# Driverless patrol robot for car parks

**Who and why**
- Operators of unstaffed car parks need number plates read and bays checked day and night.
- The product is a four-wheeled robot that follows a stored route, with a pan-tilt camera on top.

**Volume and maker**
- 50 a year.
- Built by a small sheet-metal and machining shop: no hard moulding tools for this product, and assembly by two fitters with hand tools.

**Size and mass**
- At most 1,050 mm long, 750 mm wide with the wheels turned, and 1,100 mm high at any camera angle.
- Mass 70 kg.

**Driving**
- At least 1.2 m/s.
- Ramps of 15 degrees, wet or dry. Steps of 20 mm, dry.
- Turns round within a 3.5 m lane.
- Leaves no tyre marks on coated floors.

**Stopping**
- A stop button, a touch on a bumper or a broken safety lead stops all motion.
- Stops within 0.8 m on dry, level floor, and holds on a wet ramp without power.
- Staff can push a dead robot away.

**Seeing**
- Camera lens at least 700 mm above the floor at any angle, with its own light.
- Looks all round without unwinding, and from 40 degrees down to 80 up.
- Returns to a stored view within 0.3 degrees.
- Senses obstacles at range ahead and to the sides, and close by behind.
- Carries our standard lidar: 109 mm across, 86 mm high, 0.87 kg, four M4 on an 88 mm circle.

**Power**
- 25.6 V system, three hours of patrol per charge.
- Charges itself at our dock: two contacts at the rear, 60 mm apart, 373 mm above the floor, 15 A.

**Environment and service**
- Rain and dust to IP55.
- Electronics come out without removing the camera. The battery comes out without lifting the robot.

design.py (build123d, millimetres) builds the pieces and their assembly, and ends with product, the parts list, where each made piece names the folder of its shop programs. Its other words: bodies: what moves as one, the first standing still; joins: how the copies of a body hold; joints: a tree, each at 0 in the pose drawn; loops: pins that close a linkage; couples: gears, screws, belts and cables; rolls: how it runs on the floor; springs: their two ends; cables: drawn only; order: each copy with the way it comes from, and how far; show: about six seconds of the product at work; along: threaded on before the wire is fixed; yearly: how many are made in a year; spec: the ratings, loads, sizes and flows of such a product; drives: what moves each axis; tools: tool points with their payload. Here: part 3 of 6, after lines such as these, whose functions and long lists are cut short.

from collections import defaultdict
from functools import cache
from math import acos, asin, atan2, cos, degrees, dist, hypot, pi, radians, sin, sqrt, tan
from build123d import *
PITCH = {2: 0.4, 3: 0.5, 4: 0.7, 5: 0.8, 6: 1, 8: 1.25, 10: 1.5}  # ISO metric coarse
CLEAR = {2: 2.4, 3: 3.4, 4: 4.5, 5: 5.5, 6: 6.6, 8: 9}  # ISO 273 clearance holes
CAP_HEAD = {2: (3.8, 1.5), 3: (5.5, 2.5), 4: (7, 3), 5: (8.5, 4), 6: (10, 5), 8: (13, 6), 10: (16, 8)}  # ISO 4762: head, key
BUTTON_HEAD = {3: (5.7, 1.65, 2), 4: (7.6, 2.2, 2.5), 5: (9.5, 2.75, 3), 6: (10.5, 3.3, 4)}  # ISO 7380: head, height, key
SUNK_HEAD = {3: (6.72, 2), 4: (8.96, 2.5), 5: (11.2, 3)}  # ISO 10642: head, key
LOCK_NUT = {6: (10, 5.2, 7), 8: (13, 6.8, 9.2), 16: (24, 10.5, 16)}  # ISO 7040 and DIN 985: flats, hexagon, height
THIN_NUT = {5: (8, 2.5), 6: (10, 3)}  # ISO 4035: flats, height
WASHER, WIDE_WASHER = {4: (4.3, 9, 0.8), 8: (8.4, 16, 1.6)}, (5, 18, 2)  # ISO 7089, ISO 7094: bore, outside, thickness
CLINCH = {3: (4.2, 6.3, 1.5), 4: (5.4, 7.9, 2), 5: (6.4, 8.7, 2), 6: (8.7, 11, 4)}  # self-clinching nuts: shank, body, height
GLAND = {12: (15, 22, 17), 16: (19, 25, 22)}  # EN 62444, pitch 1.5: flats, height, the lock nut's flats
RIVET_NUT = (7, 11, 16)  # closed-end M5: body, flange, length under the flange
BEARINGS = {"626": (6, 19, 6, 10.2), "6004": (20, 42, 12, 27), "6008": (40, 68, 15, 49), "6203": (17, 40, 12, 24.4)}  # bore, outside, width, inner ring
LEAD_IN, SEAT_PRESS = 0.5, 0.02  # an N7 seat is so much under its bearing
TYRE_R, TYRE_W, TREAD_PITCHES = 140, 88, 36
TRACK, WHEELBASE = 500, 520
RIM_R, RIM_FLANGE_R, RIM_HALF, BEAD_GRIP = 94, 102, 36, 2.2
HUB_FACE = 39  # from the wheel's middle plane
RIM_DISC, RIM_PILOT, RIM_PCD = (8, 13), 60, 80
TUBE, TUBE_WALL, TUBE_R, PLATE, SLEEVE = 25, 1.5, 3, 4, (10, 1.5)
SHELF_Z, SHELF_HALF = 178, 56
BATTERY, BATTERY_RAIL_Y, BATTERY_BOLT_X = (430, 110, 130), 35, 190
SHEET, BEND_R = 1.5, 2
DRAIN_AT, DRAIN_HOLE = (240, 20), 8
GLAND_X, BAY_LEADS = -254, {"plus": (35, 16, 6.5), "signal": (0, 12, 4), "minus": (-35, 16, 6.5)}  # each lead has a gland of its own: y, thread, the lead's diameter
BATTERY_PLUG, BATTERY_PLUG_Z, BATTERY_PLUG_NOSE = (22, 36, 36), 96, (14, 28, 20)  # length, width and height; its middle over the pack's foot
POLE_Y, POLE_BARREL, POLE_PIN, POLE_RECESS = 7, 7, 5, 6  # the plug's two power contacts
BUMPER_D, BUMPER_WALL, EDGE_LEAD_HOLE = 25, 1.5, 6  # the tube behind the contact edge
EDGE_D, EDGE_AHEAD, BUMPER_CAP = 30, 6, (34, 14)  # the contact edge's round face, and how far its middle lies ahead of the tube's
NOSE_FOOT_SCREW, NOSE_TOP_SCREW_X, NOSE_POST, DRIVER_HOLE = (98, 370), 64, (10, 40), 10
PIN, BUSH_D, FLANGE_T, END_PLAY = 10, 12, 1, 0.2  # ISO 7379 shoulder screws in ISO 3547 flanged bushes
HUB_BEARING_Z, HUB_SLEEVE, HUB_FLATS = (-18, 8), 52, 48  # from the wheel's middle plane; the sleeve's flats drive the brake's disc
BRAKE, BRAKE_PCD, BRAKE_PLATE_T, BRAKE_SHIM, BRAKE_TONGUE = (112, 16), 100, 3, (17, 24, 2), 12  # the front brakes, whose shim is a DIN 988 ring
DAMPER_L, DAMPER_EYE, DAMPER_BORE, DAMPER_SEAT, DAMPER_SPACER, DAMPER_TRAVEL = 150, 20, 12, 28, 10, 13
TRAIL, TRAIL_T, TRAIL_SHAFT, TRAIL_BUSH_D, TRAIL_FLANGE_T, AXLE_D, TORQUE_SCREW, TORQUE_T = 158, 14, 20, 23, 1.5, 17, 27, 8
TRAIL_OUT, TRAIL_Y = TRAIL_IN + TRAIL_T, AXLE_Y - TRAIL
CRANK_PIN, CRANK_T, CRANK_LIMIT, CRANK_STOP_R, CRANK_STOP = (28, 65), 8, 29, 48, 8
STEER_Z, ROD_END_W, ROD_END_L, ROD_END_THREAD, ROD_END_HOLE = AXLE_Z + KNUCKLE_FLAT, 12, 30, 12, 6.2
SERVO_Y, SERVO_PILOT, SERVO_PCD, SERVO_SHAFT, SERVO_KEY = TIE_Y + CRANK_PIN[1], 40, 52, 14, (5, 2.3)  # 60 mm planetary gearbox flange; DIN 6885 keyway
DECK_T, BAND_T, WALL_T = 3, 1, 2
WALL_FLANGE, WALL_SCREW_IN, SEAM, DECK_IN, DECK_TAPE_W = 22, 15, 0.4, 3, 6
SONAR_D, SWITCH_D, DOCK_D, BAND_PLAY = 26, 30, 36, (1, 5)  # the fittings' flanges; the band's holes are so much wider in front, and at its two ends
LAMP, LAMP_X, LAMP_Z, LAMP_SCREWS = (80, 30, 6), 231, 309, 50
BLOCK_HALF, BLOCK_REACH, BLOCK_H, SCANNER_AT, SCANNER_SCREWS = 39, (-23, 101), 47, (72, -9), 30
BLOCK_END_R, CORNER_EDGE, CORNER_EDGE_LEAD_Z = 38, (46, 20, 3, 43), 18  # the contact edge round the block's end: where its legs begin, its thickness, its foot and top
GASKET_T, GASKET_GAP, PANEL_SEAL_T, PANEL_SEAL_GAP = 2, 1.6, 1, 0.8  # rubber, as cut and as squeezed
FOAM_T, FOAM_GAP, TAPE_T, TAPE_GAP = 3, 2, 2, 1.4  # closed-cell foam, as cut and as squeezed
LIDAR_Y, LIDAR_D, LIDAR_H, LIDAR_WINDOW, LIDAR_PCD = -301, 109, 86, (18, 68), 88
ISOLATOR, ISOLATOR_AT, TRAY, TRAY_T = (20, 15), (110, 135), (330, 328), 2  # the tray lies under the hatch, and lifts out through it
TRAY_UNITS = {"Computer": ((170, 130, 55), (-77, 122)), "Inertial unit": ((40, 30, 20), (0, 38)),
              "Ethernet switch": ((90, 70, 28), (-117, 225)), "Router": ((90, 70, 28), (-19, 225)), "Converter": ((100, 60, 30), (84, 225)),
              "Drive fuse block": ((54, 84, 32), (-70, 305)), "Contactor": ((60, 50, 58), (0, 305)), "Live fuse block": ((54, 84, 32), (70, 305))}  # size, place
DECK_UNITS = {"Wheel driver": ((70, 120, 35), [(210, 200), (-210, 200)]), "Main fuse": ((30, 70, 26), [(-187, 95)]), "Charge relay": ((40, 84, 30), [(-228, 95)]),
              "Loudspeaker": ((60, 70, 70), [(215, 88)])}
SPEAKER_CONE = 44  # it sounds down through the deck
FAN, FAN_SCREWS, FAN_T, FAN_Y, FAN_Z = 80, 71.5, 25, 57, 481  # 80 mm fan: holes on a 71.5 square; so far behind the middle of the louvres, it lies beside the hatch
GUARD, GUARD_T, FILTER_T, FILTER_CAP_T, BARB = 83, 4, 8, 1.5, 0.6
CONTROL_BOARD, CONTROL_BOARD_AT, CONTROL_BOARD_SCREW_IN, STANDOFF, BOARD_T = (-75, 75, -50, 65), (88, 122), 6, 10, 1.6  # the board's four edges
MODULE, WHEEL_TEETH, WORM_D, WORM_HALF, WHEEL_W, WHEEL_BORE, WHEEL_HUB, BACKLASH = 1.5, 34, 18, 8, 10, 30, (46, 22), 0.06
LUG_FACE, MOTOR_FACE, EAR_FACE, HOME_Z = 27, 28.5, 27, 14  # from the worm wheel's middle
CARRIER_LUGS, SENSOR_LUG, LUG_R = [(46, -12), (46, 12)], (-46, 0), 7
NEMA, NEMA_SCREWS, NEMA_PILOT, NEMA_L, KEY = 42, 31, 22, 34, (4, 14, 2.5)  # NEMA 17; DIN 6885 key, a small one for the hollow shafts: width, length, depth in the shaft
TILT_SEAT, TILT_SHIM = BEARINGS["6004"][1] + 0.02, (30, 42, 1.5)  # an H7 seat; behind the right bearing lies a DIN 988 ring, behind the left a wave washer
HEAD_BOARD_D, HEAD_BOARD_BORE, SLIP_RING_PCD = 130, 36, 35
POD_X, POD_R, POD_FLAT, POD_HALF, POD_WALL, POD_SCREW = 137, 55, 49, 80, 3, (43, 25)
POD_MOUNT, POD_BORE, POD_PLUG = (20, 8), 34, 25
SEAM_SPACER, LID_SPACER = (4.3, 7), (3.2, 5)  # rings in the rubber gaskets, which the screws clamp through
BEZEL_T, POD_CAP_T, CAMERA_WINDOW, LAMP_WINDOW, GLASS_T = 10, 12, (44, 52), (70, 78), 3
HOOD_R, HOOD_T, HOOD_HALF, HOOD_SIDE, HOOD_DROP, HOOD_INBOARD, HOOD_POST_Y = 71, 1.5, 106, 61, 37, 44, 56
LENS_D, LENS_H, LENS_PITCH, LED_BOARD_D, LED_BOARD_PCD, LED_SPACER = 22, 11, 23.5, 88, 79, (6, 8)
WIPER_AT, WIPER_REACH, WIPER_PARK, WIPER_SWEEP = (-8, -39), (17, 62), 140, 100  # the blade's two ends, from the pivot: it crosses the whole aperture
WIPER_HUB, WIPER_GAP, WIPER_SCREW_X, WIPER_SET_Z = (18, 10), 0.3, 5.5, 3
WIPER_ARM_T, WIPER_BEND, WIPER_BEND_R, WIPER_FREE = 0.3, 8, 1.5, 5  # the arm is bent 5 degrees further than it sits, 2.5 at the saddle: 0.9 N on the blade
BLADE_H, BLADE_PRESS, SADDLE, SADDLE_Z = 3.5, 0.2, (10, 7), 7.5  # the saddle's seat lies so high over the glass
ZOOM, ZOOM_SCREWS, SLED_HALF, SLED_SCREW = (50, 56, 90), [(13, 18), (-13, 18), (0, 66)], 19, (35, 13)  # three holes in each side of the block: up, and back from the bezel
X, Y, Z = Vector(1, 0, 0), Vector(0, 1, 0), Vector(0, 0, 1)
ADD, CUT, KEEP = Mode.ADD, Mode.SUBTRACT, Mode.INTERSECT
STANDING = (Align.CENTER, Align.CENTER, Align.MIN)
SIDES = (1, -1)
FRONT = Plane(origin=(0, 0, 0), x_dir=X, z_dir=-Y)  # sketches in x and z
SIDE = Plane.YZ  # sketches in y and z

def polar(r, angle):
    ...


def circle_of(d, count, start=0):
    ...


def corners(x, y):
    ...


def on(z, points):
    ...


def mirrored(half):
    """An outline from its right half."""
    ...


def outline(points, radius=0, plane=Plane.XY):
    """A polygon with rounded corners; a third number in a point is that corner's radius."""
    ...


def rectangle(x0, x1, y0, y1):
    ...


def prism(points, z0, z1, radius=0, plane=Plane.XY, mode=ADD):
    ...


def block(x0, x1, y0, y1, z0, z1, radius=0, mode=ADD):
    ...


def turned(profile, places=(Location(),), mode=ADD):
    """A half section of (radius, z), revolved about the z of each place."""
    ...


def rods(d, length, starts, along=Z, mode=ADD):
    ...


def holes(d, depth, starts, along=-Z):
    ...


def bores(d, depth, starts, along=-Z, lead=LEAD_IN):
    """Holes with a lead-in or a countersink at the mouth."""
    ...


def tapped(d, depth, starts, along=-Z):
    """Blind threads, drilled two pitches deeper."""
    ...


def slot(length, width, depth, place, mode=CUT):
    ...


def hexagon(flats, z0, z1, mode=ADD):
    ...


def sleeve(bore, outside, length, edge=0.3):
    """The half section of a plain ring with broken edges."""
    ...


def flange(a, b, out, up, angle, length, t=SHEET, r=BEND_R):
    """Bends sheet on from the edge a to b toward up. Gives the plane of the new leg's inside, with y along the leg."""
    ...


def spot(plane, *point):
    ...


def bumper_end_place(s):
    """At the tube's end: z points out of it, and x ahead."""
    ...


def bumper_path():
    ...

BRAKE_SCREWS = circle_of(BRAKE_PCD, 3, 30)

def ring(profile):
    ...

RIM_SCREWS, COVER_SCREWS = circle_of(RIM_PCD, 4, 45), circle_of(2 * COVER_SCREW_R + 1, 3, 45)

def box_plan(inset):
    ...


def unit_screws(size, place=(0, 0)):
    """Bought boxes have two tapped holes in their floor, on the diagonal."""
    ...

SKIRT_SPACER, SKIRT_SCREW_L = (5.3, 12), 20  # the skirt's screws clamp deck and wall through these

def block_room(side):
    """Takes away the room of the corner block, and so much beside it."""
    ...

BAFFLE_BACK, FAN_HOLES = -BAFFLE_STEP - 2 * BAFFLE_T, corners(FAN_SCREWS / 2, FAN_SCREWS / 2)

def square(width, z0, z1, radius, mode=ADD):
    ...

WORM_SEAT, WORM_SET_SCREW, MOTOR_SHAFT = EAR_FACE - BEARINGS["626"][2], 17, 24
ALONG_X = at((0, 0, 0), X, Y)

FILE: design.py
@cache
def make_head_board():
    with BuildPart() as board:
        rods(HEAD_BOARD_D, BOARD_T, [(0, 0, 0)])
        holes(HEAD_BOARD_BORE, BOARD_T, [(0, 0, BOARD_T)])
        holes(4.3, BOARD_T, on(BOARD_T, [*CARRIER_LUGS, SENSOR_LUG]))
    return board.part


# ================================================================ head: pods. z runs along the line of sight, y upward
POD_SCREWS = corners(*POD_SCREW)


def pod_outline(z=0):
    with BuildSketch(Plane.XY.offset(z)) as sketch:
        Circle(POD_R)
        Rectangle(2 * POD_FLAT, 2 * POD_R, mode=KEEP)
    return sketch.sketch


def pod_room(z=0, rib=True):
    with BuildSketch(Plane.XY.offset(z)) as sketch:
        Circle(POD_R - POD_WALL)
        Rectangle(2 * (POD_FLAT - POD_WALL - 1), 2 * POD_R, mode=KEEP)
        with Locations(*POD_SCREWS):
            Circle(4.5, mode=CUT)
        if rib:
            with Locations((0, POD_R)):
                RectangleRounded(11, 20, 2, mode=CUT)
        fillet([v for v in sketch.vertices() if v.Y > POD_R - 6 or abs(v.X) > POD_FLAT - 10], 1.5)
    return sketch.sketch


@cache
def make_pod_tube():
    """An extrusion. The flat on -x sits on the tilt shaft's flange; plugged holes in the other flat let the key in."""
    wall = POD_WALL + 1
    with BuildPart() as tube:
        extrude(pod_outline(), POD_HALF, both=True)
        extrude(pod_room(), POD_HALF, both=True, mode=CUT)
        holes(POD_BORE, wall, [(-POD_FLAT, 0, 0)], X)
        holes(CLEAR[4], wall, [(-POD_FLAT, y, z) for z, y in corners(*POD_MOUNT)], X)
        for s in SIDES:
            holes(POD_PLUG, wall, [(POD_FLAT, 0, s * POD_MOUNT[0])], -X)
            tapped(3, 10, on(s * POD_HALF, POD_SCREWS), -s * Z)
            holes(9, 0.5, [(0, POD_R, s * HOOD_POST_Y)], -Y)
            tapped(4, 6.5, [(0, POD_R - 0.5, s * HOOD_POST_Y)], -Y)
    return tube.part


@cache
def make_pod_gasket():
    with BuildPart() as gasket:
        extrude(pod_outline(), GASKET_T / 2, both=True)
        extrude(pod_room(rib=False), GASKET_T / 2, both=True, mode=CUT)
        holes(LID_SPACER[1], GASKET_T, on(GASKET_T / 2, POD_SCREWS))
    return gasket.part


def pod_lid(t):
    extrude(pod_outline(), t)
    holes(CLEAR[3], t, on(t, POD_SCREWS))
    holes(6, 3.2, on(t, POD_SCREWS))


@cache
def make_camera_bezel():
    with BuildPart() as bezel:
        pod_lid(BEZEL_T)
        holes(CAMERA_WINDOW[0], BEZEL_T, [(0, 0, BEZEL_T)])
        holes(CAMERA_WINDOW[1], GLASS_T, [(0, 0, BEZEL_T)])
        holes(10, BEZEL_T, on(BEZEL_T, [WIPER_AT]))
        tapped(3, 6, on(0, corners(*SLED_SCREW)), Z)
    return bezel.part


LED_SCREWS, LENSES = circle_of(LED_BOARD_PCD, 3), [(0, 0), *circle_of(2 * LENS_PITCH, 6, 30)]


@cache
def make_lamp_bezel():
    with BuildPart() as bezel:
        pod_lid(BEZEL_T)
        holes(LAMP_WINDOW[0], BEZEL_T, [(0, 0, BEZEL_T)])
        holes(LAMP_WINDOW[1], GLASS_T + 1, [(0, 0, BEZEL_T)])
        tapped(3, 4.3, on(0, LED_SCREWS), Z)
    return bezel.part


@cache
def make_pod_cap():
    with BuildPart() as cap:
        pod_lid(POD_CAP_T)
        prism(mirrored([(37, -32), (37, 32), (16, 48)]) + [(-16, -48), (16, -48)], 0, POD_CAP_T - POD_WALL, 10, mode=CUT)
    return cap.part


@cache
def make_sun_hood():
    """Rolled over the pod, and bent down over its outer flat on +x."""
    r, flat, inner, side = 3, 12, HOOD_R - HOOD_T, HOOD_SIDE - HOOD_T
    knee = degrees(asin((side - r) / hypot(inner - r, flat)) - atan2(flat, inner - r))
    foot = (inner - r) * cos(radians(knee)) - flat * sin(radians(knee))
    with BuildPart() as hood:
        block(side, HOOD_SIDE, -HOOD_DROP, foot, -HOOD_HALF, HOOD_HALF)
        leg = flange((side, foot, -HOOD_HALF), (side, foot, HOOD_HALF), Y, -X, 90 - knee, flat, HOOD_T, r)
        flange(spot(leg, -HOOD_HALF, flat), spot(leg, HOOD_HALF, flat), leg.y_dir, leg.z_dir, knee + HOOD_INBOARD, 0, HOOD_T, inner)
        holes(CLEAR[4], 4, [(0, HOOD_R + 1, s * HOOD_POST_Y) for s in SIDES], -Y)
    return hood.part


HOOD_POST_L = HOOD_R - HOOD_T - POD_R + 0.4
HOOD_POST_PROFILE = sleeve(CLEAR[4], 8, HOOD_POST_L)


@cache
def make_hood_post():
    return ring(HOOD_POST_PROFILE)


@cache
def make_camera_sled():
    """One of the two cheeks that the zoom block is screwed between: they stand on edge under its weight. z = 0 lies on the back of the bezel."""
    outside, knee, (_, near), (_, far) = ZOOM[0] / 2 + SHEET, -SHEET - BEND_R, ZOOM_SCREWS[0], ZOOM_SCREWS[-1]
    with BuildPart() as sled:
        prism(mirrored([(SLED_HALF, knee, 0), (SLED_HALF, -near - 8, 6), (7, -far - 7, 5)]), outside - SHEET, outside, plane=SIDE)
        flange((outside, -SLED_HALF, knee), (outside, SLED_HALF, knee), Z, X, 90, SLED_SCREW[0] + 5 - outside - BEND_R)
        holes(CLEAR[3], SHEET, [(SLED_SCREW[0], s * SLED_SCREW[1], 0) for s in SIDES])
        holes(CLEAR[3], SHEET, [(outside, y, -z) for y, z in ZOOM_SCREWS], -X)
    return sled.part


@cache
def make_led_board():
    with BuildPart() as board:
        rods(LED_BOARD_D, BOARD_T, [(0, 0, 0)])
        holes(LED_SPACER[0] + 0.2, BOARD_T, on(BOARD_T, LED_SCREWS))
    return board.part


LED_LEAD = polar(LED_BOARD_PCD / 2 - 2, 180)


@cache
def make_heat_spreader():
    """The LED board is bonded to it; three aluminium spacers lead its heat on into the bezel."""
    with BuildPart() as plate:
        rods(LED_BOARD_D, DECK_T, [(0, 0, 0)])
        holes(CLEAR[3], DECK_T, on(DECK_T, LED_SCREWS))
        block(-LED_BOARD_D, LED_LEAD[0] + 5, -8, 8, 0, DECK_T, 3, CUT)
    return plate.part


# The wiper's pieces: z = 0 lies on the hub's foot, and x runs along the arm.
WIPER_HUB_PROFILE = [(1.5, 0), (WIPER_HUB[0] / 2 - LEAD_IN, 0), (WIPER_HUB[0] / 2, LEAD_IN), (WIPER_HUB[0] / 2, WIPER_HUB[1] - LEAD_IN), (WIPER_HUB[0] / 2 - LEAD_IN, WIPER_HUB[1]), (1.5, WIPER_HUB[1])]
WIPER_SCREWS, BLADE_MIDDLE, SADDLE_TOP = [(s * WIPER_SCREW_X, 0) for s in SIDES], sum(WIPER_REACH) / 2, SADDLE_Z - WIPER_GAP


@cache
def make_wiper_hub():
    with BuildPart() as hub:
        turned(WIPER_HUB_PROFILE)
        holes(3, WIPER_HUB[0] / 2, [(0, WIPER_HUB[0] / 2, WIPER_SET_Z)], -Y)
        holes(3, WIPER_HUB[1], on(WIPER_HUB[1], WIPER_SCREWS))
    return hub.part


@cache
def make_wiper_arm():
    """A forked leaf spring, stepped down from the hub to the blade's saddle."""
    t, top, root, half, neck, slope = WIPER_ARM_T, WIPER_HUB[1], WIPER_HUB[0] / 2 + 2, 6, SADDLE[1] / 2, radians(WIPER_BEND)
    length = (top - SADDLE_TOP - (2 * WIPER_BEND_R + t) * (1 - cos(slope))) / sin(slope)
    with BuildPart() as arm:
        prism([(2 - root, -half, 5), (root, -half, 0), (root, half, 0), (2 - root, half, 5)], top, top + t)
        leg = flange((root, -half, top), (root, half, top), X, -Z, WIPER_BEND, 0, t, WIPER_BEND_R)
        prism(mirrored([(half, 0), (neck, length)]), -t, 0, plane=leg)
        prism(mirrored([(2, 3, 1), (0.6, length - 6, 0.5)]), -t, 0, plane=leg, mode=CUT)
        pad = flange(spot(leg, -neck, length, -t), spot(leg, neck, length, -t), leg.y_dir, -leg.z_dir, WIPER_BEND, 0, t, WIPER_BEND_R)
        tip = BLADE_MIDDLE + SADDLE[0] / 2 - pad.origin.X
        prism(mirrored([(neck, 0, 0), (neck, tip, 2)]), -t, 0, plane=pad)
        holes(CLEAR[3], top + t, on(top + t, [*WIPER_SCREWS, (BLADE_MIDDLE, 0)]))
    return arm.part


# ================================================================ bought: fasteners and machine parts
def shank(d, length):
    return [(0, -length), (d / 2 - 0.1 * d, -length), (d / 2, 0.1 * d - length)]


@cache
def make_cap_screw(d, length):
    head, key = CAP_HEAD[d]
    with BuildPart() as screw:
        turned([*shank(d, length), (d / 2, 0), (head / 2, 0), (head / 2, 0.9 * d), (head / 2 - 0.1 * d, d), (0, d)])
        hexagon(key, 0.45 * d, d, CUT)
    return screw.part


@cache
def make_button_screw(d, length):
    head, height, key = BUTTON_HEAD[d]
    with BuildPart() as screw:
        turned([*shank(d, length), (d / 2, 0), (head / 2, 0), (head / 2, 0.15 * height), (0.4 * head, 0.65 * height), (0.25 * head, height), (0, height)])
        hexagon(key, 0.4 * height, height, CUT)
    return screw.part


@cache
def make_skirt_screw():
    """Its wide washer is rolled on, and can't fall off."""
    with BuildPart() as screw:
        turned(rectangle(0, WIDE_WASHER[1] / 2, 0, WIDE_WASHER[2]))
        add(make_button_screw(5, SKIRT_SCREW_L).moved(Pos(0, 0, WIDE_WASHER[2])))
    return screw.part


@cache
def make_sunk_screw(d, length):
    head, key = SUNK_HEAD[d]
    with BuildPart() as screw:
        turned([*shank(d, length), (d / 2, (d - head) / 2), (head / 2, 0), (0, 0)])
        hexagon(key, -0.4 * d, 0, CUT)
    return screw.part


@cache
def make_set_screw(d, length):
    with BuildPart() as screw:
        turned([*shank(d, length), (d / 2, 0), (0, 0)])
        hexagon(d / 2, -length / 2, 0, CUT)
    return screw.part


@cache
def make_shoulder_screw(length):
    """ISO 7379: shoulder 10 f9, thread M8 x 13."""
    with BuildPart() as screw:
        turned([*shank(8, length + 13), (4, -length), (PIN / 2 - 0.02, -length), (PIN / 2 - 0.02, 0), (8, 0), (8, 6.3), (7.3, 7), (0, 7)])
        hexagon(5, 3, 7, CUT)
    return screw.part


@cache
def make_lock_nut(d):
    flats, body, height = LOCK_NUT[d]
    with BuildPart() as nut:
        hexagon(flats, 0, body)
        rods(0.9 * flats, height, [(0, 0, 0)])
        holes(d, height, [(0, 0, height)])
    return nut.part

@cache
def make_thin_nut(d):
    flats, height = THIN_NUT[d]
    with BuildPart() as nut:
        hexagon(flats, 0, height)
        holes(d, height, [(0, 0, height)])
    return nut.part


@cache
def make_slotted_nut(d, outside, height):
    with BuildPart() as nut:
        turned(sleeve(d, outside, height, 0.5))
        with PolarLocations(outside / 2, 4):
            Box(4, 4, height, align=STANDING, mode=CUT)
    return nut.part


@cache
def make_clinch_nut(d):
    pilot, body, height = CLINCH[d]
    return ring([(d / 2, -0.9), (pilot / 2, -0.9), (pilot / 2, 0), (body / 2, 0), (body / 2, height), (d / 2, height)])


@cache
def make_rivet_nut():  # the bulge behind the sheet is left out
    """Its flange is as high as the squeezed foam round it, so that the screw clamps metal on metal."""
    body, collar, length = RIVET_NUT
    return ring([(0, -length), (body / 2, -length), (body / 2, 0), (collar / 2, 0), (collar / 2, FOAM_GAP), (2.5, FOAM_GAP), (2.5, 2 - length), (0, 2 - length)])


@cache
def make_nose_post():
    with BuildPart() as post:
        hexagon(NOSE_POST[0], 0, NOSE_POST[1])
        holes(5, 15, [(0, 0, 0)], Z)
        holes(5, 15, [(0, 0, NOSE_POST[1])])
    return post.part


@cache
def make_wave_washer():
    """Three waves of 0.4 strip, 3 high when free."""
    strip, high = 0.4, TILT_SHIM[2] + 0.2
    rims = [Edge.make_spline([Vector(*polar(r, 10 * k), (high - strip) * (1 + cos(radians(30 * k))) / 2 - 0.1) for k in range(36)], periodic=True) for r in (17.5, 20.7)]
    with BuildPart() as washer:
        add(Solid.extrude(Face.make_surface_from_curves(*rims), Z * strip))
    return washer.part


@cache
def make_tube(bore, outside, z0, z1):
    """Flat seals, inserts, dowels, panes."""
    return ring(rectangle(bore / 2, outside / 2, z0, z1))


def make_washer(bore, outside, t):
    return make_tube(bore, outside, 0, t)


@cache
def make_bush(bore, outside, length, collar, t):
    """The collar stands on z = 0, the body lies below."""
    return ring([(bore / 2 + 0.02, t - length), (outside / 2, t - length), (outside / 2, 0), (collar / 2, 0), (collar / 2, t), (bore / 2 + 0.02, t)])


@cache
def make_bearing_ring(name, outer):  # balls, cage and seals are part of the outer ring
    bore, outside, width, between = BEARINGS[name]
    r, rim = (between / 2 + 0.05, outside / 2) if outer else (between / 2, bore / 2)
    race = [(r, 0.3 * width), (r - 0.1 * width, width / 2), (r, 0.7 * width)]  # holds the outer ring where it floats in its seat
    return ring([(rim, 0), (r, 0), *(race if name == "6004" else []), (r, width), (rim, width)])


@cache
def make_lip_seal(bore, outside):
    a, b = bore / 2, outside / 2 + 0.1
    return ring([(b - 1.5, 0), (b, 0), (b, 7), (a + 1.5, 7), (a + 1, 5), (a, 2.5), (a + 1.5, 1.5), (a + 2.5, 5.5), (b - 1.5, 5.5)])


@cache
def make_key():
    with BuildPart() as key:
        slot(KEY[1], KEY[0], KEY[0], Location(), ADD)
    return key.part


@cache
def make_grommet(hole, bore, t):
    """Sits in sheet from z = -t to 0. The cables pierce its membrane."""
    return ring([(0, 2), (0, 1.5), (bore / 2, 1.5), (bore / 2, -t - 2), (hole / 2 + 1, -t - 2), (hole / 2 + 1, -t), (hole / 2, -t), (hole / 2, 0), (hole / 2 + 3, 0), (hole / 2 + 2, 2)])


@cache
def make_gland(size):
    """Its thread points to -z; its seal is closed round one lead."""
    (flats, height, _), bore = GLAND[size], next(d for _, thread_d, d in BAY_LEADS.values() if thread_d == size)
    with BuildPart() as gland:
        turned([(0, -8), (size / 2, -8), (size / 2, 5.5), (flats / 2 + 1, 5.5), (flats / 2 + 1, height, 4), (0, height)])
        hexagon(flats, 0, 3.5)
        holes(bore, height + 8, [(0, 0, height)])
    return gland.part


@cache
def make_gland_nut(size):
    with BuildPart() as nut:
        hexagon(GLAND[size][2], 0, 5)
        holes(size, 5, [(0, 0, 5)])
    return nut.part


@cache
def make_drain_valve():
    """Sits in sheet from z = -SHEET to 0. Its lips let water out, and none in."""
    r = DRAIN_HOLE / 2
    return ring([(r - 2, 0.8), (r + 1, 0.8), (r + 1, 0), (r, 0), (r, -SHEET), (r + 2, -SHEET), (r + 2, -SHEET - 1.5), (r - 1, -SHEET - 1.5), (0.9, -10), (0.1, -10), (r - 2, -SHEET - 1)])


@cache
def make_plug(d, head, depth, height=3):
    return ring([(0, -1), (d / 2 - 2, -1), (d / 2 - 2, -depth), (d / 2 - 0.5, -depth), (d / 2, 1 - depth), (d / 2, 0), (head / 2, 0), (head / 2, height - 1.5), (head / 2 - 1.5, height), (0, height)])


@cache
def make_tube_plug():
    """Its head stands ahead of the tube, and covers the end of the contact edge too."""
    (head, height), plug_body = BUMPER_CAP, make_plug(BUMPER_D - 2 * BUMPER_WALL + 0.8, BUMPER_D, 12)
    with BuildPart() as cap:
        add(plug_body)
        turned([(0, 0), (head / 2, 0), (head / 2, height - 1.5), (head / 2 - 1.5, height), (0, height)], [Pos((head - BUMPER_D) / 2, 0)])
    return cap.part


@cache
def make_contact_edge():
    """A hollow rubber profile on the tube's front; a push on it parts the chain of contacts inside. Its lead leaves in a sleeve, through the tube."""
    path, seat, nose = bumper_path(), BUMPER_D / 2 + 0.05, EDGE_AHEAD + EDGE_D / 2
    with BuildPart() as edge:
        with BuildSketch(Plane(bumper_end_place(-1))):
            with Locations((EDGE_AHEAD, 0)):
                Circle(EDGE_D / 2)
            Circle(seat, mode=CUT)
            Rectangle(nose, EDGE_D, align=(Align.MIN, Align.CENTER), mode=KEEP)
            with Locations(((seat + nose) / 2 - 0.5, 0)):
                SlotOverall(12, 4, rotation=90, mode=CUT)
        sweep(path=path)
        rods(EDGE_LEAD_HOLE - 0.2, BUMPER_D + 4, [(0, -seat - 1, 0)], Y)
    return edge.part


@cache
def make_deck_tape():
    """Stuck on top of the deck, along its edge; the wall's foot comes straight down on it."""
    with BuildPart() as tape:
        prism(box_plan(DECK_IN), 0, FOAM_T)
        prism(box_plan(DECK_IN + DECK_TAPE_W), 0, FOAM_T, mode=CUT)
        block_room(TAPE_T)
    return tape.part


BLOCK_TAPE = (0, 44)  # from the centre of the box's corner


@cache
def make_block_tape():
    """Stuck over the corner block where the wall comes down on it."""
    with BuildPart() as tape:
        block(*BLOCK_TAPE, -BLOCK_HALF - TAPE_T, BLOCK_HALF + TAPE_T, 0, BLOCK_H + TAPE_T)
        block(*BLOCK_TAPE, -BLOCK_HALF, BLOCK_HALF, 0, BLOCK_H, mode=CUT)
    return tape.part


@cache
def make_corner_edge():
    """Foam over a chain of contacts, in a U round the corner block's end. Its lead leaves in a sleeve, through the block."""
    (foot, t, low, high), tip = CORNER_EDGE, BLOCK_REACH[1]

    def bow(x, more, r):
        half, end_r = BLOCK_HALF + more, BLOCK_END_R + more
        return [(x, -half, r), (tip + more, -half, end_r), (tip + more, half, end_r), (x, half, r)]

    with BuildPart() as edge:
        prism(bow(foot, t, 8), low, high)
        rims = edge.edges().group_by(Axis.Z)
        chamfer([*rims[0], *rims[-1]], 5)
        prism(bow(foot - 1, 0.05, 0), low, high, mode=CUT)
        rods(EDGE_LEAD_HOLE - 0.2, tip - SCANNER_AT[0] - 5, [(tip + 1, SCANNER_AT[1], CORNER_EDGE_LEAD_Z)], -X)
    return edge.part


# ================================================================ bought: running gear
@cache
def make_tyre():
    """Pneumatic, with five rows of chevron blocks."""
    half, pitch = TYRE_W / 2, 2 * pi * TYRE_R / TREAD_PITCHES
    step, bead = pitch / 2 - 1.8, RIM_HALF - 4

    def both(points):
        return [*[(p[0], -p[1], *p[2:]) for p in points], *points[::-1]]

    def tread_block(z0, z1, shift, lean):
        middle = min(max((z0 + z1) / 2, -31), 31)
        with BuildPart() as lug:
            prism([(-step, z0 + 1), (0, z0 - 1), (step, z0 + 1), (step + lean, middle), (step, z1 - 1), (0, z1 + 1), (-step, z1 - 1), (lean - step, middle)], TYRE_R - 20, TYRE_R + 1, plane=SIDE)
            if middle:
                prism(both([(TYRE_R - 19, half - 8), (TYRE_R - 19, half - 1.5), (TYRE_R - 11, half - 5), (TYRE_R - 5, half - 13), (TYRE_R - 0.6, 8)]), -20, 20, plane=FRONT, mode=KEEP)
            else:
                turned(rectangle(TYRE_R - 7, TYRE_R, -half, half), mode=KEEP)
        return lug.part.rotate(Axis.Z, 360 * shift / TREAD_PITCHES)

    rows = [tread_block(*row) for row in ((-6.5, 6.5, 0.1, 5), (9.5, 22, 0.6, -5), (-22, -9.5, 0.6, -5), (25, half + 2, 0.1, 5), (-half - 2, -25, 0.1, 5))]
    with BuildPart() as tyre:
        turned(both([(RIM_R - BEAD_GRIP, bead), (RIM_FLANGE_R - BEAD_GRIP, bead), (RIM_FLANGE_R - BEAD_GRIP, RIM_HALF + 1), (TYRE_R - 28, half, 12), (TYRE_R - 13, half - 7), (TYRE_R - 8, half - 14.5), (TYRE_R - 4, 8)]))
        turned(both([(RIM_R - BEAD_GRIP, bead - 7), (RIM_FLANGE_R + 4, bead - 6), (TYRE_R - 28, half - 9), (TYRE_R - 21, half - 12), (TYRE_R - 14, 8)]), mode=CUT)
        with PolarLocations(0, TREAD_PITCHES):
            add(rows)
    return tyre.part


def rim_barrel():
    """Without the well in which the tyre is levered on"""
    a, b = RIM_HALF - 4, RIM_HALF
    turned([(RIM_R - 4, -b), (RIM_FLANGE_R, -b), (RIM_FLANGE_R, -a), (RIM_R, -a), (RIM_R, a), (RIM_FLANGE_R, a), (RIM_FLANGE_R, b), (RIM_R - 4, b)])
    rods(7, 18, [(RIM_R - 3, 0, a - 1.5)], -X)  # the tyre's valve, under the wheel cover


@cache
def make_front_rim():
    with BuildPart() as rim:
        rim_barrel()
        turned(rectangle(RIM_PILOT / 2, RIM_R - 4, *RIM_DISC))
        holes(CLEAR[6], 5, on(RIM_DISC[1], RIM_SCREWS))
        holes(28, 5, on(RIM_DISC[1], circle_of(138, 8, 22.5)))
    return rim.part


BRAKE_HUB_R, BRAKE_DISC = HUB_SLEEVE / 2 + 4, (44, 9, 13)  # the friction disc: its radius, and its two faces


@cache
def make_front_brake():
    """z = 0 lies on the brake plate. The lever latches it open, so that a dead robot can be pushed; the switch under the lever then opens."""
    (d, h), (r, low, high) = BRAKE, BRAKE_DISC
    with BuildPart() as brake:
        turned([(BRAKE_HUB_R + 0.1, 0), (d / 2, 0), (d / 2, h), (BRAKE_HUB_R + 0.1, h), (BRAKE_HUB_R + 0.1, high + 0.1), (r + 0.5, high + 0.1), (r + 0.5, low - 0.1), (BRAKE_HUB_R + 0.1, low - 0.1)])
        block(d / 2 - 4, d / 2 + 24, -5, 5, 1, 4, 4)
        block(d / 2 - 4, d / 2 + 10, -6, 6, 4, 12)
        tapped(5, 11, on(0, BRAKE_SCREWS), Z)
    return brake.part


@cache
def make_front_brake_disc():
    """It floats on the flats of the wheel's hub."""
    r, low, high = BRAKE_DISC
    with BuildPart() as disc:
        turned([(0, BRAKE_SHIM[2]), (BRAKE_HUB_R, BRAKE_SHIM[2]), (BRAKE_HUB_R, low), (r, low), (r, high), (BRAKE_HUB_R, high), (BRAKE_HUB_R, BRAKE[1]), (0, BRAKE[1])])
        with BuildSketch():
            Circle(HUB_SLEEVE / 2 + 0.1)
            Rectangle(2 * HUB_SLEEVE, HUB_FLATS + 0.2, mode=KEEP)
        extrude(amount=BRAKE[1], mode=CUT)
    return disc.part


MOTOR_SHOULDER = TRAIL_OUT - TRACK / 2
AXLE_NUT_Z = MOTOR_SHOULDER - TRAIL_T - TORQUE_T
AXLE_END = AXLE_NUT_Z - LOCK_NUT[16][2] - 3


@cache
def make_hub_motor_rotor():
    with BuildPart() as rotor:
        rim_barrel()
        turned([(15, -26), (RIM_R - 4, -26), (RIM_R - 4, 24), (40, 28), (31, HUB_FACE), (0, HUB_FACE), (0, 26), (8.6, 26), (8.6, 18), (80, 18), (80, -19), (15, -19)])
        tapped(4, 10, on(HUB_FACE, COVER_SCREWS))
    return rotor.part


@cache
def make_hub_motor_stator():
    """Flatted hollow axle with M16 x 1.5, brake housing and stator. The lever that points rearward latches the brake open, so that a dead robot can be pushed;
    the switch under it then opens."""
    with BuildPart() as stator:
        turned([(4, AXLE_END), (8, AXLE_END), (8, AXLE_NUT_Z + TORQUE_T + 2), (8.48, AXLE_NUT_Z + TORQUE_T + 3), (8.48, MOTOR_SHOULDER), (22, MOTOR_SHOULDER), (36, MOTOR_SHOULDER + 3), (36, -28), (14.9, -28), (14.9, -16),
                (78, -16), (78, 15), (8.5, 15), (8.5, 25), (0, 25), (0, AXLE_END + 30), (4, AXLE_END + 30)])
        for s in SIDES:
            block(-10, 10, *sorted((s * 6.5, s * 10)), AXLE_END, AXLE_NUT_Z + TORQUE_T + 1, mode=CUT)
        block(30, 80, -5, 5, -44, -41, 4)
        rods(10, 14, [(75, 0, -44)], -Z)
        block(32, 46, -6, 6, -41, -33)
    return stator.part


def damper_eye(z):
    rods(DAMPER_EYE, DAMPER_EYE - END_PLAY, [(0, (END_PLAY - DAMPER_EYE) / 2, z)], Y)
    holes(DAMPER_BORE, DAMPER_EYE, [(0, -DAMPER_EYE / 2, z)], Y)


@cache
def make_damper_body():
    """The upper eye is at the origin and turns about y."""
    with BuildPart() as body:
        turned([(0, -6), (7, -6), (7, 4 - DAMPER_SEAT), (19, 4 - DAMPER_SEAT), (19, -DAMPER_SEAT), (11, -DAMPER_SEAT), (11, -100), (4.05, -100), (4.05, -88), (8.05, -88), (8.05, -82 + 2 * DAMPER_TRAVEL), (0, -82 + 2 * DAMPER_TRAVEL)])
        damper_eye(0)
    return body.part


@cache
def make_damper_rod():
    seat, piston = DAMPER_SEAT - DAMPER_L, DAMPER_TRAVEL - 88
    with BuildPart() as rod:
        turned([(0, 6 - DAMPER_L), (7, 6 - DAMPER_L), (7, seat - 4), (19, seat - 4), (19, seat), (4, seat), (4, piston), (8, piston), (8, piston + 6), (0, piston + 6)])
        damper_eye(-DAMPER_L)
    return rod.part


SPRING_WIRE, SPRING_OUTER, SPRING_COILS = 4, 36, 6  # 13 N/mm
SPRING_FREE = {"front": 114, "rear": 110}  # 260 N in front and 208 behind, for 209 and 185 N on a wheel: the robot rides level in mid travel
SPRING_L = DAMPER_L - 2 * DAMPER_SEAT


@cache
def make_damper_spring():
    """Ground flat at both ends."""
    pitch, r = SPRING_L / SPRING_COILS, (SPRING_OUTER - SPRING_WIRE) / 2
    with BuildPart() as spring:
        with BuildLine() as coil:
            Helix(pitch, SPRING_L, r)
        with BuildSketch(Plane(origin=coil.line @ 0, z_dir=coil.line % 0)):
            Circle(SPRING_WIRE / 2)
        sweep(is_frenet=True)
        square(2 * SPRING_OUTER, 0, SPRING_L, 0, KEEP)
    return spring.part


@cache
def make_rod_end():
    """The eye turns about z, and the M6 socket points to +x."""
    with BuildPart() as end:
        rods(20, 6.6, [(0, 0, -3.3)])
        turned([(0, 7), (3.2, 7), (3.2, 11), (5, 14), (5, ROD_END_L), (0, ROD_END_L)], [ALONG_X])
        Sphere(6.4, mode=CUT)
        holes(6, ROD_END_THREAD, [(ROD_END_L, 0, 0)], -X)
    return end.part


@cache
def make_rod_end_ball():
    with BuildPart() as ball:
        Sphere(6.35)
        rods(8.4, ROD_END_W, [(0, 0, -ROD_END_W / 2)])
        block(-10, 10, -10, 10, -ROD_END_W / 2, ROD_END_W / 2, mode=KEEP)
        holes(6.02, ROD_END_W, [(0, 0, ROD_END_W / 2)])
    return ball.part


SERVO_NOSE, SERVO_END_ROOM = SHELF_Z + PLATE - STEER_Z, 0.8  # the shaft ends so far inside the crank, so that the washer clamps the crank in any plate
SERVO_END = SERVO_END_ROOM - SERVO_NOSE


@cache
def make_steering_servo():
    """z = 0 is the flange; the shaft points down."""
    with BuildPart() as servo:
        turned([(8.6, -3), (SERVO_PILOT / 2, -3), (SERVO_PILOT / 2, 0), (30, 0), (30, 52), (0, 52), (0, 20), (8.6, 20)])
        square(60, 52, 122, 6)
        square(52, 122, 140, 8)
        tapped(5, 10, on(0, circle_of(SERVO_PCD, 4, 45)), Z)
    return servo.part


@cache
def make_servo_shaft():
    with BuildPart() as shaft:
        turned([(0, SERVO_END), (SERVO_SHAFT / 2, SERVO_END), (SERVO_SHAFT / 2, CRANK_T - SERVO_NOSE), (8.5, CRANK_T - SERVO_NOSE), (8.5, 19.9), (0, 19.9)])
        block(0, SERVO_SHAFT / 2 + 2, -2.5, 2.5, SERVO_END, SERVO_END + CRANK_T - 1)
        tapped(5, 12, [(0, 0, SERVO_END)], Z)
    return shaft.part


# ================================================================ bought: electrics. z = 0 is the face that they are fixed by
def plug_nose(mode=ADD):
    """Keyed by one bevelled corner."""
    (length, width, height), end = BATTERY_PLUG_NOSE, -BATTERY[0] / 2
    low, high = BATTERY_PLUG_Z - height / 2, BATTERY_PLUG_Z + height / 2
    prism([(-width / 2, low), (width / 2, low), (width / 2, high - 5), (width / 2 - 5, high), (-width / 2, high)], end, end + length, 2, SIDE, mode)


@cache
def make_battery():
    """The handle lies behind the left door, where the pack comes out; the socket behind the right one, so that the pack draws away from its leads."""
    x, y, h = BATTERY[0] / 2, BATTERY[1] / 2, BATTERY[2]
    with BuildPart() as pack:
        prism(rectangle(-y, y, 0, h), -x, x, 6, SIDE)
        prism(rectangle(-30, 30, 60, 72), x, x + 24, 4, SIDE)
        block(x, x + 17, -23, 23, 50, 80, mode=CUT)
        plug_nose(CUT)
        tapped(6, 12, on(0, corners(BATTERY_BOLT_X, BATTERY_RAIL_Y)), Z)
    return pack.part


PLUG_X, PLUG_FOOT = -(BATTERY[0] + BATTERY_PLUG[0]) / 2, BATTERY_PLUG_Z - BATTERY_PLUG[2] / 2
PLUG_WAYS = {"plus": POLE_Y, "signal": 0, "minus": -POLE_Y}


def plug_pole(y, mode=ADD):
    rods(POLE_BARREL, BATTERY_PLUG[2] - 2 * POLE_RECESS, [(PLUG_X, y, PLUG_FOOT + POLE_RECESS)], Z, mode)
    rods(POLE_PIN, BATTERY_PLUG[0] / 2 + BATTERY_PLUG_NOSE[0], [(PLUG_X, y, BATTERY_PLUG_Z)], X, mode)


@cache
def make_plug_contact():
    """The lead is crimped into its barrel; its pin meets a pole of the pack."""
    with BuildPart() as contact:
        plug_pole(0)
    return contact.part


@cache
def make_battery_plug():
    """In the pack's frame. Its leads leave downward; the latch and the signal pins are left out"""
    (length, width, height), end = BATTERY_PLUG, -BATTERY[0] / 2
    with BuildPart() as body:
        prism(rectangle(-width / 2, width / 2, BATTERY_PLUG_Z - height / 2, BATTERY_PLUG_Z + height / 2), end - length, end, 4, SIDE)
        plug_nose()
        for s in SIDES:
            plug_pole(s * POLE_Y, CUT)
        for name, y in PLUG_WAYS.items():
            holes(BAY_LEADS[name][2], POLE_RECESS, [(PLUG_X, y, PLUG_FOOT)], Z)
    return body.part


@cache
def make_unit(name):
    """A boxed unit: fins on those that get warm, and a socket strip on top."""
    size = {**TRAY_UNITS, **DECK_UNITS}[name][0]
    x, y, h = size[0] / 2, size[1] / 2, size[2]
    with BuildPart() as unit:
        block(-x, x, -y, y, 0, h - 6, 4)
        block(6 - x, x - 6, 3 - y, 15 - y, h - 6, h, 1)
        if name in ("Computer", "Wheel driver", "Converter"):
            with Locations((0, 9, h - 6)), GridLocations(8, 1, int(x / 4) - 1, 1):
                Box(2.5, 2 * y - 26, 6, align=STANDING)
        if "fuse" in name or name == "Charge relay":
            block(6 - x, x - 6, y - 15, y - 3, h - 6, h, 1)
        if "fuse block" in name:
            with Locations((0, 0, h - 6)), GridLocations(15, 1, 3, 1):
                Box(5, 19, 6, align=STANDING)
        if name == "Contactor":
            rods(8, 6, [(s * 14, 8, h - 6) for s in SIDES])
        if name == "Loudspeaker":
            turned([(0, 0), (SPEAKER_CONE / 2, 0), (8, 14), (0, 11)], mode=CUT)
        tapped(4, 8, on(0, unit_screws(size)), Z)
    return unit.part


@cache
def make_isolator():
    with BuildPart() as bobbin:
        rods(*ISOLATOR, [(0, 0, 0)])
        holes(5, 6.8, [(0, 0, ISOLATOR[1])])
        holes(5, 6.8, [(0, 0, 0)], Z)
    return bobbin.part


@cache
def make_fan():
    """It draws at z = 0, and blows toward +z, through its struts."""
    with BuildPart() as fan:
        square(FAN, 0, FAN_T, 4)
        holes(FAN - 4, FAN_T, [(0, 0, FAN_T)])
        rods(30, 4, [(0, 0, FAN_T - 4)])
        with PolarLocations(FAN / 4, 4, 45), Locations((0, 0, FAN_T - 2)):
            Box(FAN / 2, 3, 2, align=STANDING)
        rods(4, FAN_T - 2, [(0, 0, 2)])
        holes(CLEAR[4], FAN_T, on(FAN_T, FAN_HOLES))
    return fan.part


@cache
def make_fan_wheel():
    with BuildPart() as wheel:
        turned(rectangle(2.05, 16, 2.2, FAN_T - 4.2))
        with PolarLocations(25, 7), Locations(Location((0, 0, FAN_T / 2 - 1), (40, 0, 0))):
            Box(22, 20, 1.2)
    return wheel.part


@cache
def make_fan_guard():
    """z = 0 lies on the fan; the mat lies on its bars."""
    with BuildPart() as guard:
        square(GUARD, 0, GUARD_T, 4)
        holes(FAN - 4, GUARD_T, [(0, 0, GUARD_T)])
        with Locations((0, 0, GUARD_T - 2)), GridLocations(10, 1, 7, 1):
            Box(1.5, FAN, 2, align=STANDING)
        bores(CLEAR[4], GUARD_T, on(GUARD_T, FAN_HOLES), lead=(SUNK_HEAD[4][0] - CLEAR[4]) / 2)
    return guard.part


@cache
def make_filter_mat():
    with BuildPart() as mat:
        square(GUARD, GUARD_T, GUARD_T + FILTER_T, 4)
    return mat.part


@cache
def make_filter_cap():
    """In the guard's frame. It holds the mat; two tongues catch behind the guard's rim, and let go at a pull."""
    inner, floor, tongue = GUARD / 2 + 0.2, GUARD_T + FILTER_T, 8
    outer, barb = inner + FILTER_CAP_T, GUARD / 2 - BARB
    with BuildPart() as cap:
        square(2 * outer, 0, floor + FILTER_CAP_T, 5.5)
        square(2 * inner, 0, floor, 4, CUT)
        with Locations((0, 0, floor)), GridLocations(20, 20, 4, 4):
            Box(18, 18, FILTER_CAP_T, align=STANDING, mode=CUT)
        for s in SIDES:
            prism([(s * x, z) for x, z in [(outer, 0), (GUARD / 2, 0), (barb, -BARB), (inner, -3), (outer, -3)]], -tongue, tongue, plane=FRONT)
            for k in SIDES:
                block(*sorted((s * inner, s * outer)), *sorted((k * tongue, k * (tongue + 1))), 0, floor, mode=CUT)
    return cap.part


PANEL = BAND_T + WALL_T


@cache
def make_headlamp():
    return ring([(0, -26), (8, -26), (8, 0), (11, 0), (11, 2), (10, 3), (8.5, 3), (8.5, 1), (0, 1)])


@cache
def make_headlamp_lens():
    return ring([(0, 1), (8.5, 1), (8.5, 3), (5, 4.5, 8), (0, 4.5)])


@cache
def make_sonar():
    return ring([(0, -24), (8, -24), (8, 0), (SONAR_D / 2, 0), (12, 3), (9, 8), (7.5, 8), (7.5, 7), (0, 7)])


@cache
def make_front_camera():
    return ring([(0, -24), (8, -24), (8, 0), (11, 0), (11, 6, 4), (5, 8), (5, 6.5), (2, 7.5, 5), (0, 7.5)])


@cache
def make_stop_button():
    return ring([(0, -40), (11, -40), (11, 0), (SWITCH_D / 2, 0), (SWITCH_D / 2, 8), (9, 8), (9, 16), (20, 16), (20, 26, 6), (0, 28)])


@cache
def make_main_switch():
    with BuildPart() as switch:
        turned([(0, -40), (11, -40), (11, 0), (SWITCH_D / 2, 0), (SWITCH_D / 2, 5), (12, 9), (0, 9)])
        block(-4, 4, -16, 16, 5, 20, 3)
    return switch.part


@cache
def make_charge_socket():
    return ring([(0, -28), (11, -28), (11, 0), (SWITCH_D / 2, 0), (SWITCH_D / 2, 9, 2), (0, 9)])


@cache
def make_dock_contact():
    return ring([(0, -24), (8, -24), (8, 0), (DOCK_D / 2, 0), (DOCK_D / 2, 7), (15, 7), (15, 4), (0, 4)])


@cache
def make_antenna():
    return ring([(0, -16), (8, -16), (8, 0), (39, 0), (36, 47, 4), (0, 48)])


@cache
def make_corner_lamp():
    length, width, h = LAMP
    with BuildPart() as lamp:
        block(-length / 2, length / 2, -width / 2, width / 2, 0, h, 11)
        block(3.5 - length / 2, length / 2 - 3.5, 3.5 - width / 2, width / 2 - 3.5, h - 1, h, 8, CUT)
        holes(4, h - 1.2, [(s * LAMP_SCREWS / 2, 0, 0) for s in SIDES], Z)
    return lamp.part


@cache
def make_corner_lamp_lens():
    length, width, h = LAMP
    with BuildPart() as lens:
        block(3.5 - length / 2, length / 2 - 3.5, 3.5 - width / 2, width / 2 - 3.5, h - 1, h + 1.5, 8)
        block(-28, 28, -3, 3, h + 1.5, h + 2.5, 2)
    return lens.part


@cache
def make_plane_scanner():
    with BuildPart() as scanner:
        turned([(0, 0), (25, 0), (25, 3), (23.5, 5), (19, 43, 2), (0, 43)])
        tapped(3, 7, [(0, s * SCANNER_SCREWS / 2, 0) for s in SIDES], Z)
    return scanner.part


@cache
def make_lidar():
    r, (low, high) = LIDAR_D / 2, LIDAR_WINDOW
    with BuildPart() as lidar:
        turned([(0, 0), (r, 0), (r, low), (r - 3, low), (r - 3, high), (r, high), (r, LIDAR_H, 4), (0, LIDAR_H)])
        with PolarLocations(r, 48), Locations((0, 0, high + 9)):
            Box(4, 3, LIDAR_H, align=STANDING, mode=CUT)
        tapped(4, 8, on(0, circle_of(LIDAR_PCD, 4, 45)), Z)
    return lidar.part


@cache
def make_stepper():
    """NEMA 17; the shaft points to -z."""
    with BuildPart() as motor:
        square(NEMA, 0, NEMA_L, 5)
        rods(NEMA_PILOT, 2, [(0, 0, 0)], -Z)
        holes(5.1, NEMA_L - 1, [(0, 0, -2)], Z)
        holes(26, NEMA_L - 16, [(0, 0, 8)], Z)
        holes(3, 5, on(0, corners(NEMA_SCREWS / 2, NEMA_SCREWS / 2)), Z)
    return motor.part


@cache
def make_stepper_rotor():
    with BuildPart() as rotor:
        rods(5, MOTOR_SHAFT + NEMA_L - 4, [(0, 0, -MOTOR_SHAFT)])
        rods(25.6, NEMA_L - 16.2, [(0, 0, 8.1)])
        block(-3, 3, 2, 3, -MOTOR_SHAFT, -6, mode=CUT)
    return rotor.part


@cache
def make_home_switch():
    """In the worm drive's frame: it looks at the wheel's hub."""
    with BuildPart() as switch:
        prism([(-52, -LUG_FACE), (-25, -LUG_FACE), (-25, -9), (-38, -9), (-38, 3 - LUG_FACE), (-52, 3 - LUG_FACE)], -6, 6, plane=FRONT)
        holes(CLEAR[4], 3, on(3 - LUG_FACE, [SENSOR_LUG]))
        holes(4, 1, [(-25, 0, -HOME_Z)], -X)
    return switch.part


@cache
def make_home_flag():
    """Dark over half of the wheel's hub: the switch always tells on which side of home the axis stands, and the edge is home."""
    r = WHEEL_HUB[0] / 2
    with BuildPart() as flag:
        revolve(outline(rectangle(r, r + 0.2, -HOME_Z - 5, 5 - HOME_Z), plane=Plane.XZ), Axis.Z, 180)
        holes(5, 2, [(0, r + 1, -HOME_Z)], -Y)
    return flag.part


@cache
def make_slip_ring():
    with BuildPart() as capsule:
        turned([(0, -42), (11, -42), (11, -2.5), (22, -2.5), (22, 0), (4.05, 0), (4.05, -30), (0, -30)])
        holes(CLEAR[3], 2.5, on(0, circle_of(SLIP_RING_PCD, 3)))
    return capsule.part


@cache
def make_zoom_block():
    """z = 0 is the back of the bezel."""
    x, y, length = ZOOM[0] / 2, ZOOM[1] / 2, ZOOM[2]
    with BuildPart() as camera:
        block(-x, x, -y, y, -length - 6, -6, 3)
        turned([(0, -6), (18, -6), (18, 5), (15, 5), (14, 2), (10, 2), (9, 0.5), (4, 2.5, 10), (0, 2.5)])
        for s in SIDES:
            tapped(3, 6, [(s * x, up, -back) for up, back in ZOOM_SCREWS], -s * X)
    return camera.part


@cache
def make_lens():
    """Collimator in its holder, over one LED."""
    return ring([(0, 3.5), (4.5, 3.5), (4.5, 0), (6.5, 0), (LENS_D / 2, LENS_H - 2), (LENS_D / 2, LENS_H), (4, LENS_H), (3, LENS_H - 1), (0, LENS_H - 1)])


@cache
def make_wiper_motor():
    """Its M10 x 0.75 nose screws into the bezel from behind."""
    return ring([(0, -42), (8, -42), (8, 0), (5, 0), (5, BEZEL_T), (1.55, BEZEL_T), (1.55, -10), (0, -10)])


@cache
def make_wiper_shaft():
    with BuildPart() as shaft:
        rods(3, BEZEL_T + 17, [(0, 0, -9.9)])
        block(-2, 2, 1, 2, BEZEL_T + 0.5, BEZEL_T + 8, mode=CUT)
    return shaft.part


BLADE_TOP = BLADE_H - BLADE_PRESS - WIPER_GAP


@cache
def make_wiper_blade():
    with BuildPart() as blade:
        prism(mirrored([(0.4, BLADE_TOP - BLADE_H), (0.7, BLADE_TOP - 1.5), (1.5, BLADE_TOP - 1), (1.5, BLADE_TOP)]), *WIPER_REACH, plane=SIDE)
    return blade.part


@cache
def make_blade_holder():  # the saddle rocks on the spine, so that the blade lies flat; they are one piece here
    (length, width), middle = SADDLE, BLADE_MIDDLE
    with BuildPart() as holder:
        block(*WIPER_REACH, -1.5, 1.5, BLADE_TOP, BLADE_TOP + 1.5)
        block(middle - length / 2, middle + length / 2, -width / 2 - 0.7, width / 2 + 0.7, BLADE_TOP, SADDLE_TOP + 0.8)
        block(middle - length / 2, middle + length / 2, -width / 2 - 0.1, width / 2 + 0.1, SADDLE_TOP, SADDLE_TOP + 0.8, mode=CUT)
        holes(3, SADDLE_TOP - BLADE_TOP, [(middle, 0, SADDLE_TOP)])
    return holder.part


@cache
def make_desiccant():
    with BuildPart() as bag:
        block(-20, 20, -15, 15, -7, 0, 4)
    return bag.part


# ================================================================ what each piece is
WHITE, DARK, BLACK, GREY, ANODISED = "#e6e6ee paint", "#333336 paint", "#1e1e20 paint", "#48484c paint", "black anodised aluminium"
STEEL, STRONG_STEEL, SHEET_STEEL, BAR_ALU, SHEET_ALU, STAINLESS = "mild steel S235", "structural steel S355", "steel DC01", "aluminium 6061-T6", "aluminium 5052-H32", "stainless steel 303"
FOAM = ("foam", "light grey rubber")  # closed-cell EPDM
MADE = {
    "Upper rail": (STEEL, DARK), "Cross tube": (STEEL, DARK), "Lower rail": (STEEL, DARK), "Crush sleeve": (STEEL, DARK), "Bulkhead": (STEEL, DARK), "Side plate": (STEEL, DARK), "Servo shelf": (STEEL, DARK),
    "Bay half": (SHEET_STEEL, DARK), "Battery rail": (STEEL, DARK), "Bay door": (SHEET_ALU, GREY), "Pivot shaft": ("stainless steel 304", DARK),
    "Bumper tube": (STEEL, GREY), "Bumper plate": (STRONG_STEEL, GREY), "Nose cover": (SHEET_ALU, "#f0f2ff paint"),
    "Wishbone": (BAR_ALU, ANODISED), "Kingpin carrier": (BAR_ALU, ANODISED), "Knuckle": ("alloy steel 42CrMo4", "zinc steel"), "Steering arm": (STEEL, "zinc steel"),
    "Steering crank": (STRONG_STEEL, "zinc steel"), "Tie rod": (STAINLESS, "stainless steel"), "Trailing arm": (BAR_ALU, ANODISED), "Torque plate": (STRONG_STEEL, "zinc steel"),
    "Damper spacer": (STAINLESS, "stainless steel"), "Damper sleeve": (STAINLESS, "stainless steel"), "Hub spacer": (STAINLESS, "stainless steel"), "Front hub": (BAR_ALU, ANODISED), "Wheel cover": ("ASA", "#303032 plastic"),
    "Deck": (SHEET_ALU, BLACK), "Skirt": ("ASA", "#e0e0e8 plastic"), "Roof": (SHEET_ALU, WHITE), "Shell wall": (SHEET_ALU, WHITE), "Rain baffle": (SHEET_ALU, "aluminium"), "Band": (SHEET_ALU, "#38383e paint"),
    "Corner block": ("ASA", "#303034 plastic"), "Post": (BAR_ALU, "aluminium"), "Roof plate": (SHEET_ALU, "aluminium"), "Tray": (SHEET_ALU, "aluminium"), "Wall foot": (SHEET_ALU, WHITE),
    "Control board": ("FR4", "green"), "Lidar plinth": (BAR_ALU, WHITE), "Pedestal wall": (SHEET_ALU, WHITE), "Pedestal foot": (SHEET_ALU, WHITE), "Pedestal top": (BAR_ALU, WHITE),
    "Baffle dam": FOAM, "Door gasket": FOAM, "Hatch gasket": FOAM, "Roof corner": (SHEET_ALU, WHITE), "Hatch cover": (SHEET_ALU, WHITE), "Bay lid": (SHEET_STEEL, DARK), "Battery stop": (STEEL, DARK),
    "Head base": ("aluminium A356", WHITE), "Base plate": (SHEET_ALU, WHITE), "Seal cap": (BAR_ALU, "aluminium"), "Inner spacer": (STAINLESS, "stainless steel"), "Outer spacer": (BAR_ALU, "aluminium"),
    "Pan spindle": (STAINLESS, "stainless steel"), "Worm": ("alloy steel 42CrMo4", "steel"), "Worm wheel": ("phosphor bronze", "bronze"), "Worm carrier": (BAR_ALU, "aluminium"),
    "Bearing keeper": ("stainless steel 304", "stainless steel"),
    "Housing half": ("aluminium A356", WHITE), "Housing gasket": ("rubber EPDM", "black rubber"), "Tilt shaft": (STAINLESS, "stainless steel"), "Pod flange": (STAINLESS, "stainless steel"),
    "Head board": ("FR4", "green"), "Pod tube": ("aluminium 6063-T6", WHITE), "Pod gasket": ("rubber EPDM", "black rubber"), "Camera bezel": (BAR_ALU, WHITE), "Lamp bezel": (BAR_ALU, WHITE),
    "Pod cap": (BAR_ALU, WHITE), "Sun hood": (SHEET_ALU, WHITE), "Hood post": (BAR_ALU, "aluminium"), "Camera sled": (SHEET_ALU, "aluminium"), "LED board": ("FR4", "white"),
    "Heat spreader": (SHEET_ALU, "aluminium"), "Wiper hub": (BAR_ALU, WHITE), "Wiper arm": ("stainless spring steel 301", BLACK),
    "Bulkhead web": (STEEL, DARK), "Brake plate": (STRONG_STEEL, "zinc steel"), "Front skirt": ("ASA", "#e0e0e8 plastic"), "Right rain baffle": (SHEET_ALU, "aluminium"),
}
pieces = {name: {"folder": name.lower().replace(" ", "_"), "material": material, "finish": finish} for name, (material, finish) in MADE.items()}
pieces["Wiper arm"]["flexible"] = True


def thread(male, d, start, end, pitch=None):
    return {"male": male, "d": d, "pitch": pitch or PITCH[d], "from": list(start), "to": list(end)}


def tapped_holes(d, depth, starts, along=Z):
    return [thread(False, d, p, Vector(p) + along * depth) for p in starts]


def nose_thread(d, length):
    return [thread(True, d, (0, 0, 0), (0, 0, -length), 1)]

def buy(name, what, finish="steel", material="steel", grams=None, threads=None):
    pieces[name] = {"bought": what, "finish": finish, "material": material, **({"grams": grams} if grams else {}), **({"threads": threads} if threads else {})}


HUB_MOTOR = "geared hub motor 24 V 350 W, 5:1, 18 N m at 185 rpm, with rim, encoder and spring-applied brake with hand release and release switch"
FRONT_BRAKE = "thin spring-applied brake 112 x 16, 12 N m, 24 V 10 W, IP65, with hand release and release switch"
PACK_PLUG = "keyed battery plug, 2 poles 80 A and 4 signal pins, IP67"
WIPER_BLADE = f"wiper blade, {WIPER_REACH[1] - WIPER_REACH[0]} long, with rocking saddle"
SERVO = "servo actuator 24 V 100 W with 50:1 planetary gearbox, driver and absolute encoder"
ROD_END, STEPPER = "rod end M6 female, sealed, with two spacers of 1.5", "stepper motor NEMA 17, 34 long, 0.28 N m, 1.3 A"
DAMPERS = {"front": "Damper", "rear": "Rear damper"}
LIDAR, CORNER_LAMP, HEADLAMP = "16-line lidar 12 V 12 W", "LED marker lamp 24 V 2 W, with sealed plug", "LED spot lamp M16, 24 V 3 W"
SLIP_RING, WIPER_MOTOR, FAN_UNIT = "capsule slip ring 22 mm, 12 ways 2 A, with Ethernet", "gear motor 16 mm, 24 V 1 W, with sealed nose and park switch", "axial fan 80 x 25, IP55, with brushless motor, 24 V 2 W"
buy("Tyre", "pneumatic tyre 280 x 88, block tread", "#262628 rubber", "rubber NR", 1050)
buy("Front rim", "wheel rim 188 x 64, four holes on 80", BLACK, "aluminium", 720)
buy("Hub motor rotor", HUB_MOTOR, BLACK, "aluminium", 1900, tapped_holes(4, 10, on(HUB_FACE, COVER_SCREWS), -Z))
buy("Hub motor stator", HUB_MOTOR, DARK, "steel", 2100, [thread(True, 16, (0, 0, AXLE_NUT_Z + 1), (0, 0, AXLE_END), 1.5)])
buy("Front brake", FRONT_BRAKE, DARK, "steel", 620, tapped_holes(5, 11, on(0, BRAKE_SCREWS)))
buy("Front brake disc", FRONT_BRAKE, DARK, "aluminium", 80)
buy("Brake shim", "shim ring DIN 988, 17 x 24 x 2")
for axle, damper in DAMPERS.items():
    for part, material, grams in (("body", "aluminium", 110), ("rod", "steel", 70), ("spring", "spring steel", 60)):
        buy(f"{damper} {part}", f"coil-over damper, 150 between eyes, 26 stroke, with end stops and a spring of 13 N/mm, {SPRING_FREE[axle]} free", "chrome", material, grams)
buy("Rod end", ROD_END, "zinc steel", grams=20, threads=[thread(False, 6, (ROD_END_L, 0, 0), (ROD_END_L - ROD_END_THREAD, 0, 0))])
buy("Rod end ball", ROD_END, "chrome", grams=5)
buy("Steering servo", SERVO, BLACK, "aluminium", 1500, tapped_holes(5, 10, on(0, circle_of(SERVO_PCD, 4, 45))))
buy("Servo shaft", SERVO, grams=60, threads=tapped_holes(5, 12, [(0, 0, SERVO_END)]))
buy("Pivot bush", "flanged PTFE-lined bush ISO 3547, 10 x 12 x 10", "bronze", "bronze")
buy("Arm bush", "flanged PTFE-lined bush ISO 3547, 20 x 23 x 16.5", "bronze", "bronze")
buy("Arm washer", "washer ISO 7093, M10", "zinc steel")
buy("Crank washer", "mudguard washer 5.3 x 20", "zinc steel")
buy("Skirt screw", f"button head screw M5 x {SKIRT_SCREW_L} with captive washer 18 x 2", "stainless steel", "stainless steel", threads=[thread(True, 5, (0, 0, 0), (0, 0, WIDE_WASHER[2] - SKIRT_SCREW_L))])
buy("Rivet nut", "closed-end rivet nut M5 with sealed flange 11 x 2", "stainless steel", "stainless steel", threads=tapped_holes(5, RIVET_NUT[2], [(0, 0, FOAM_GAP)], -Z))
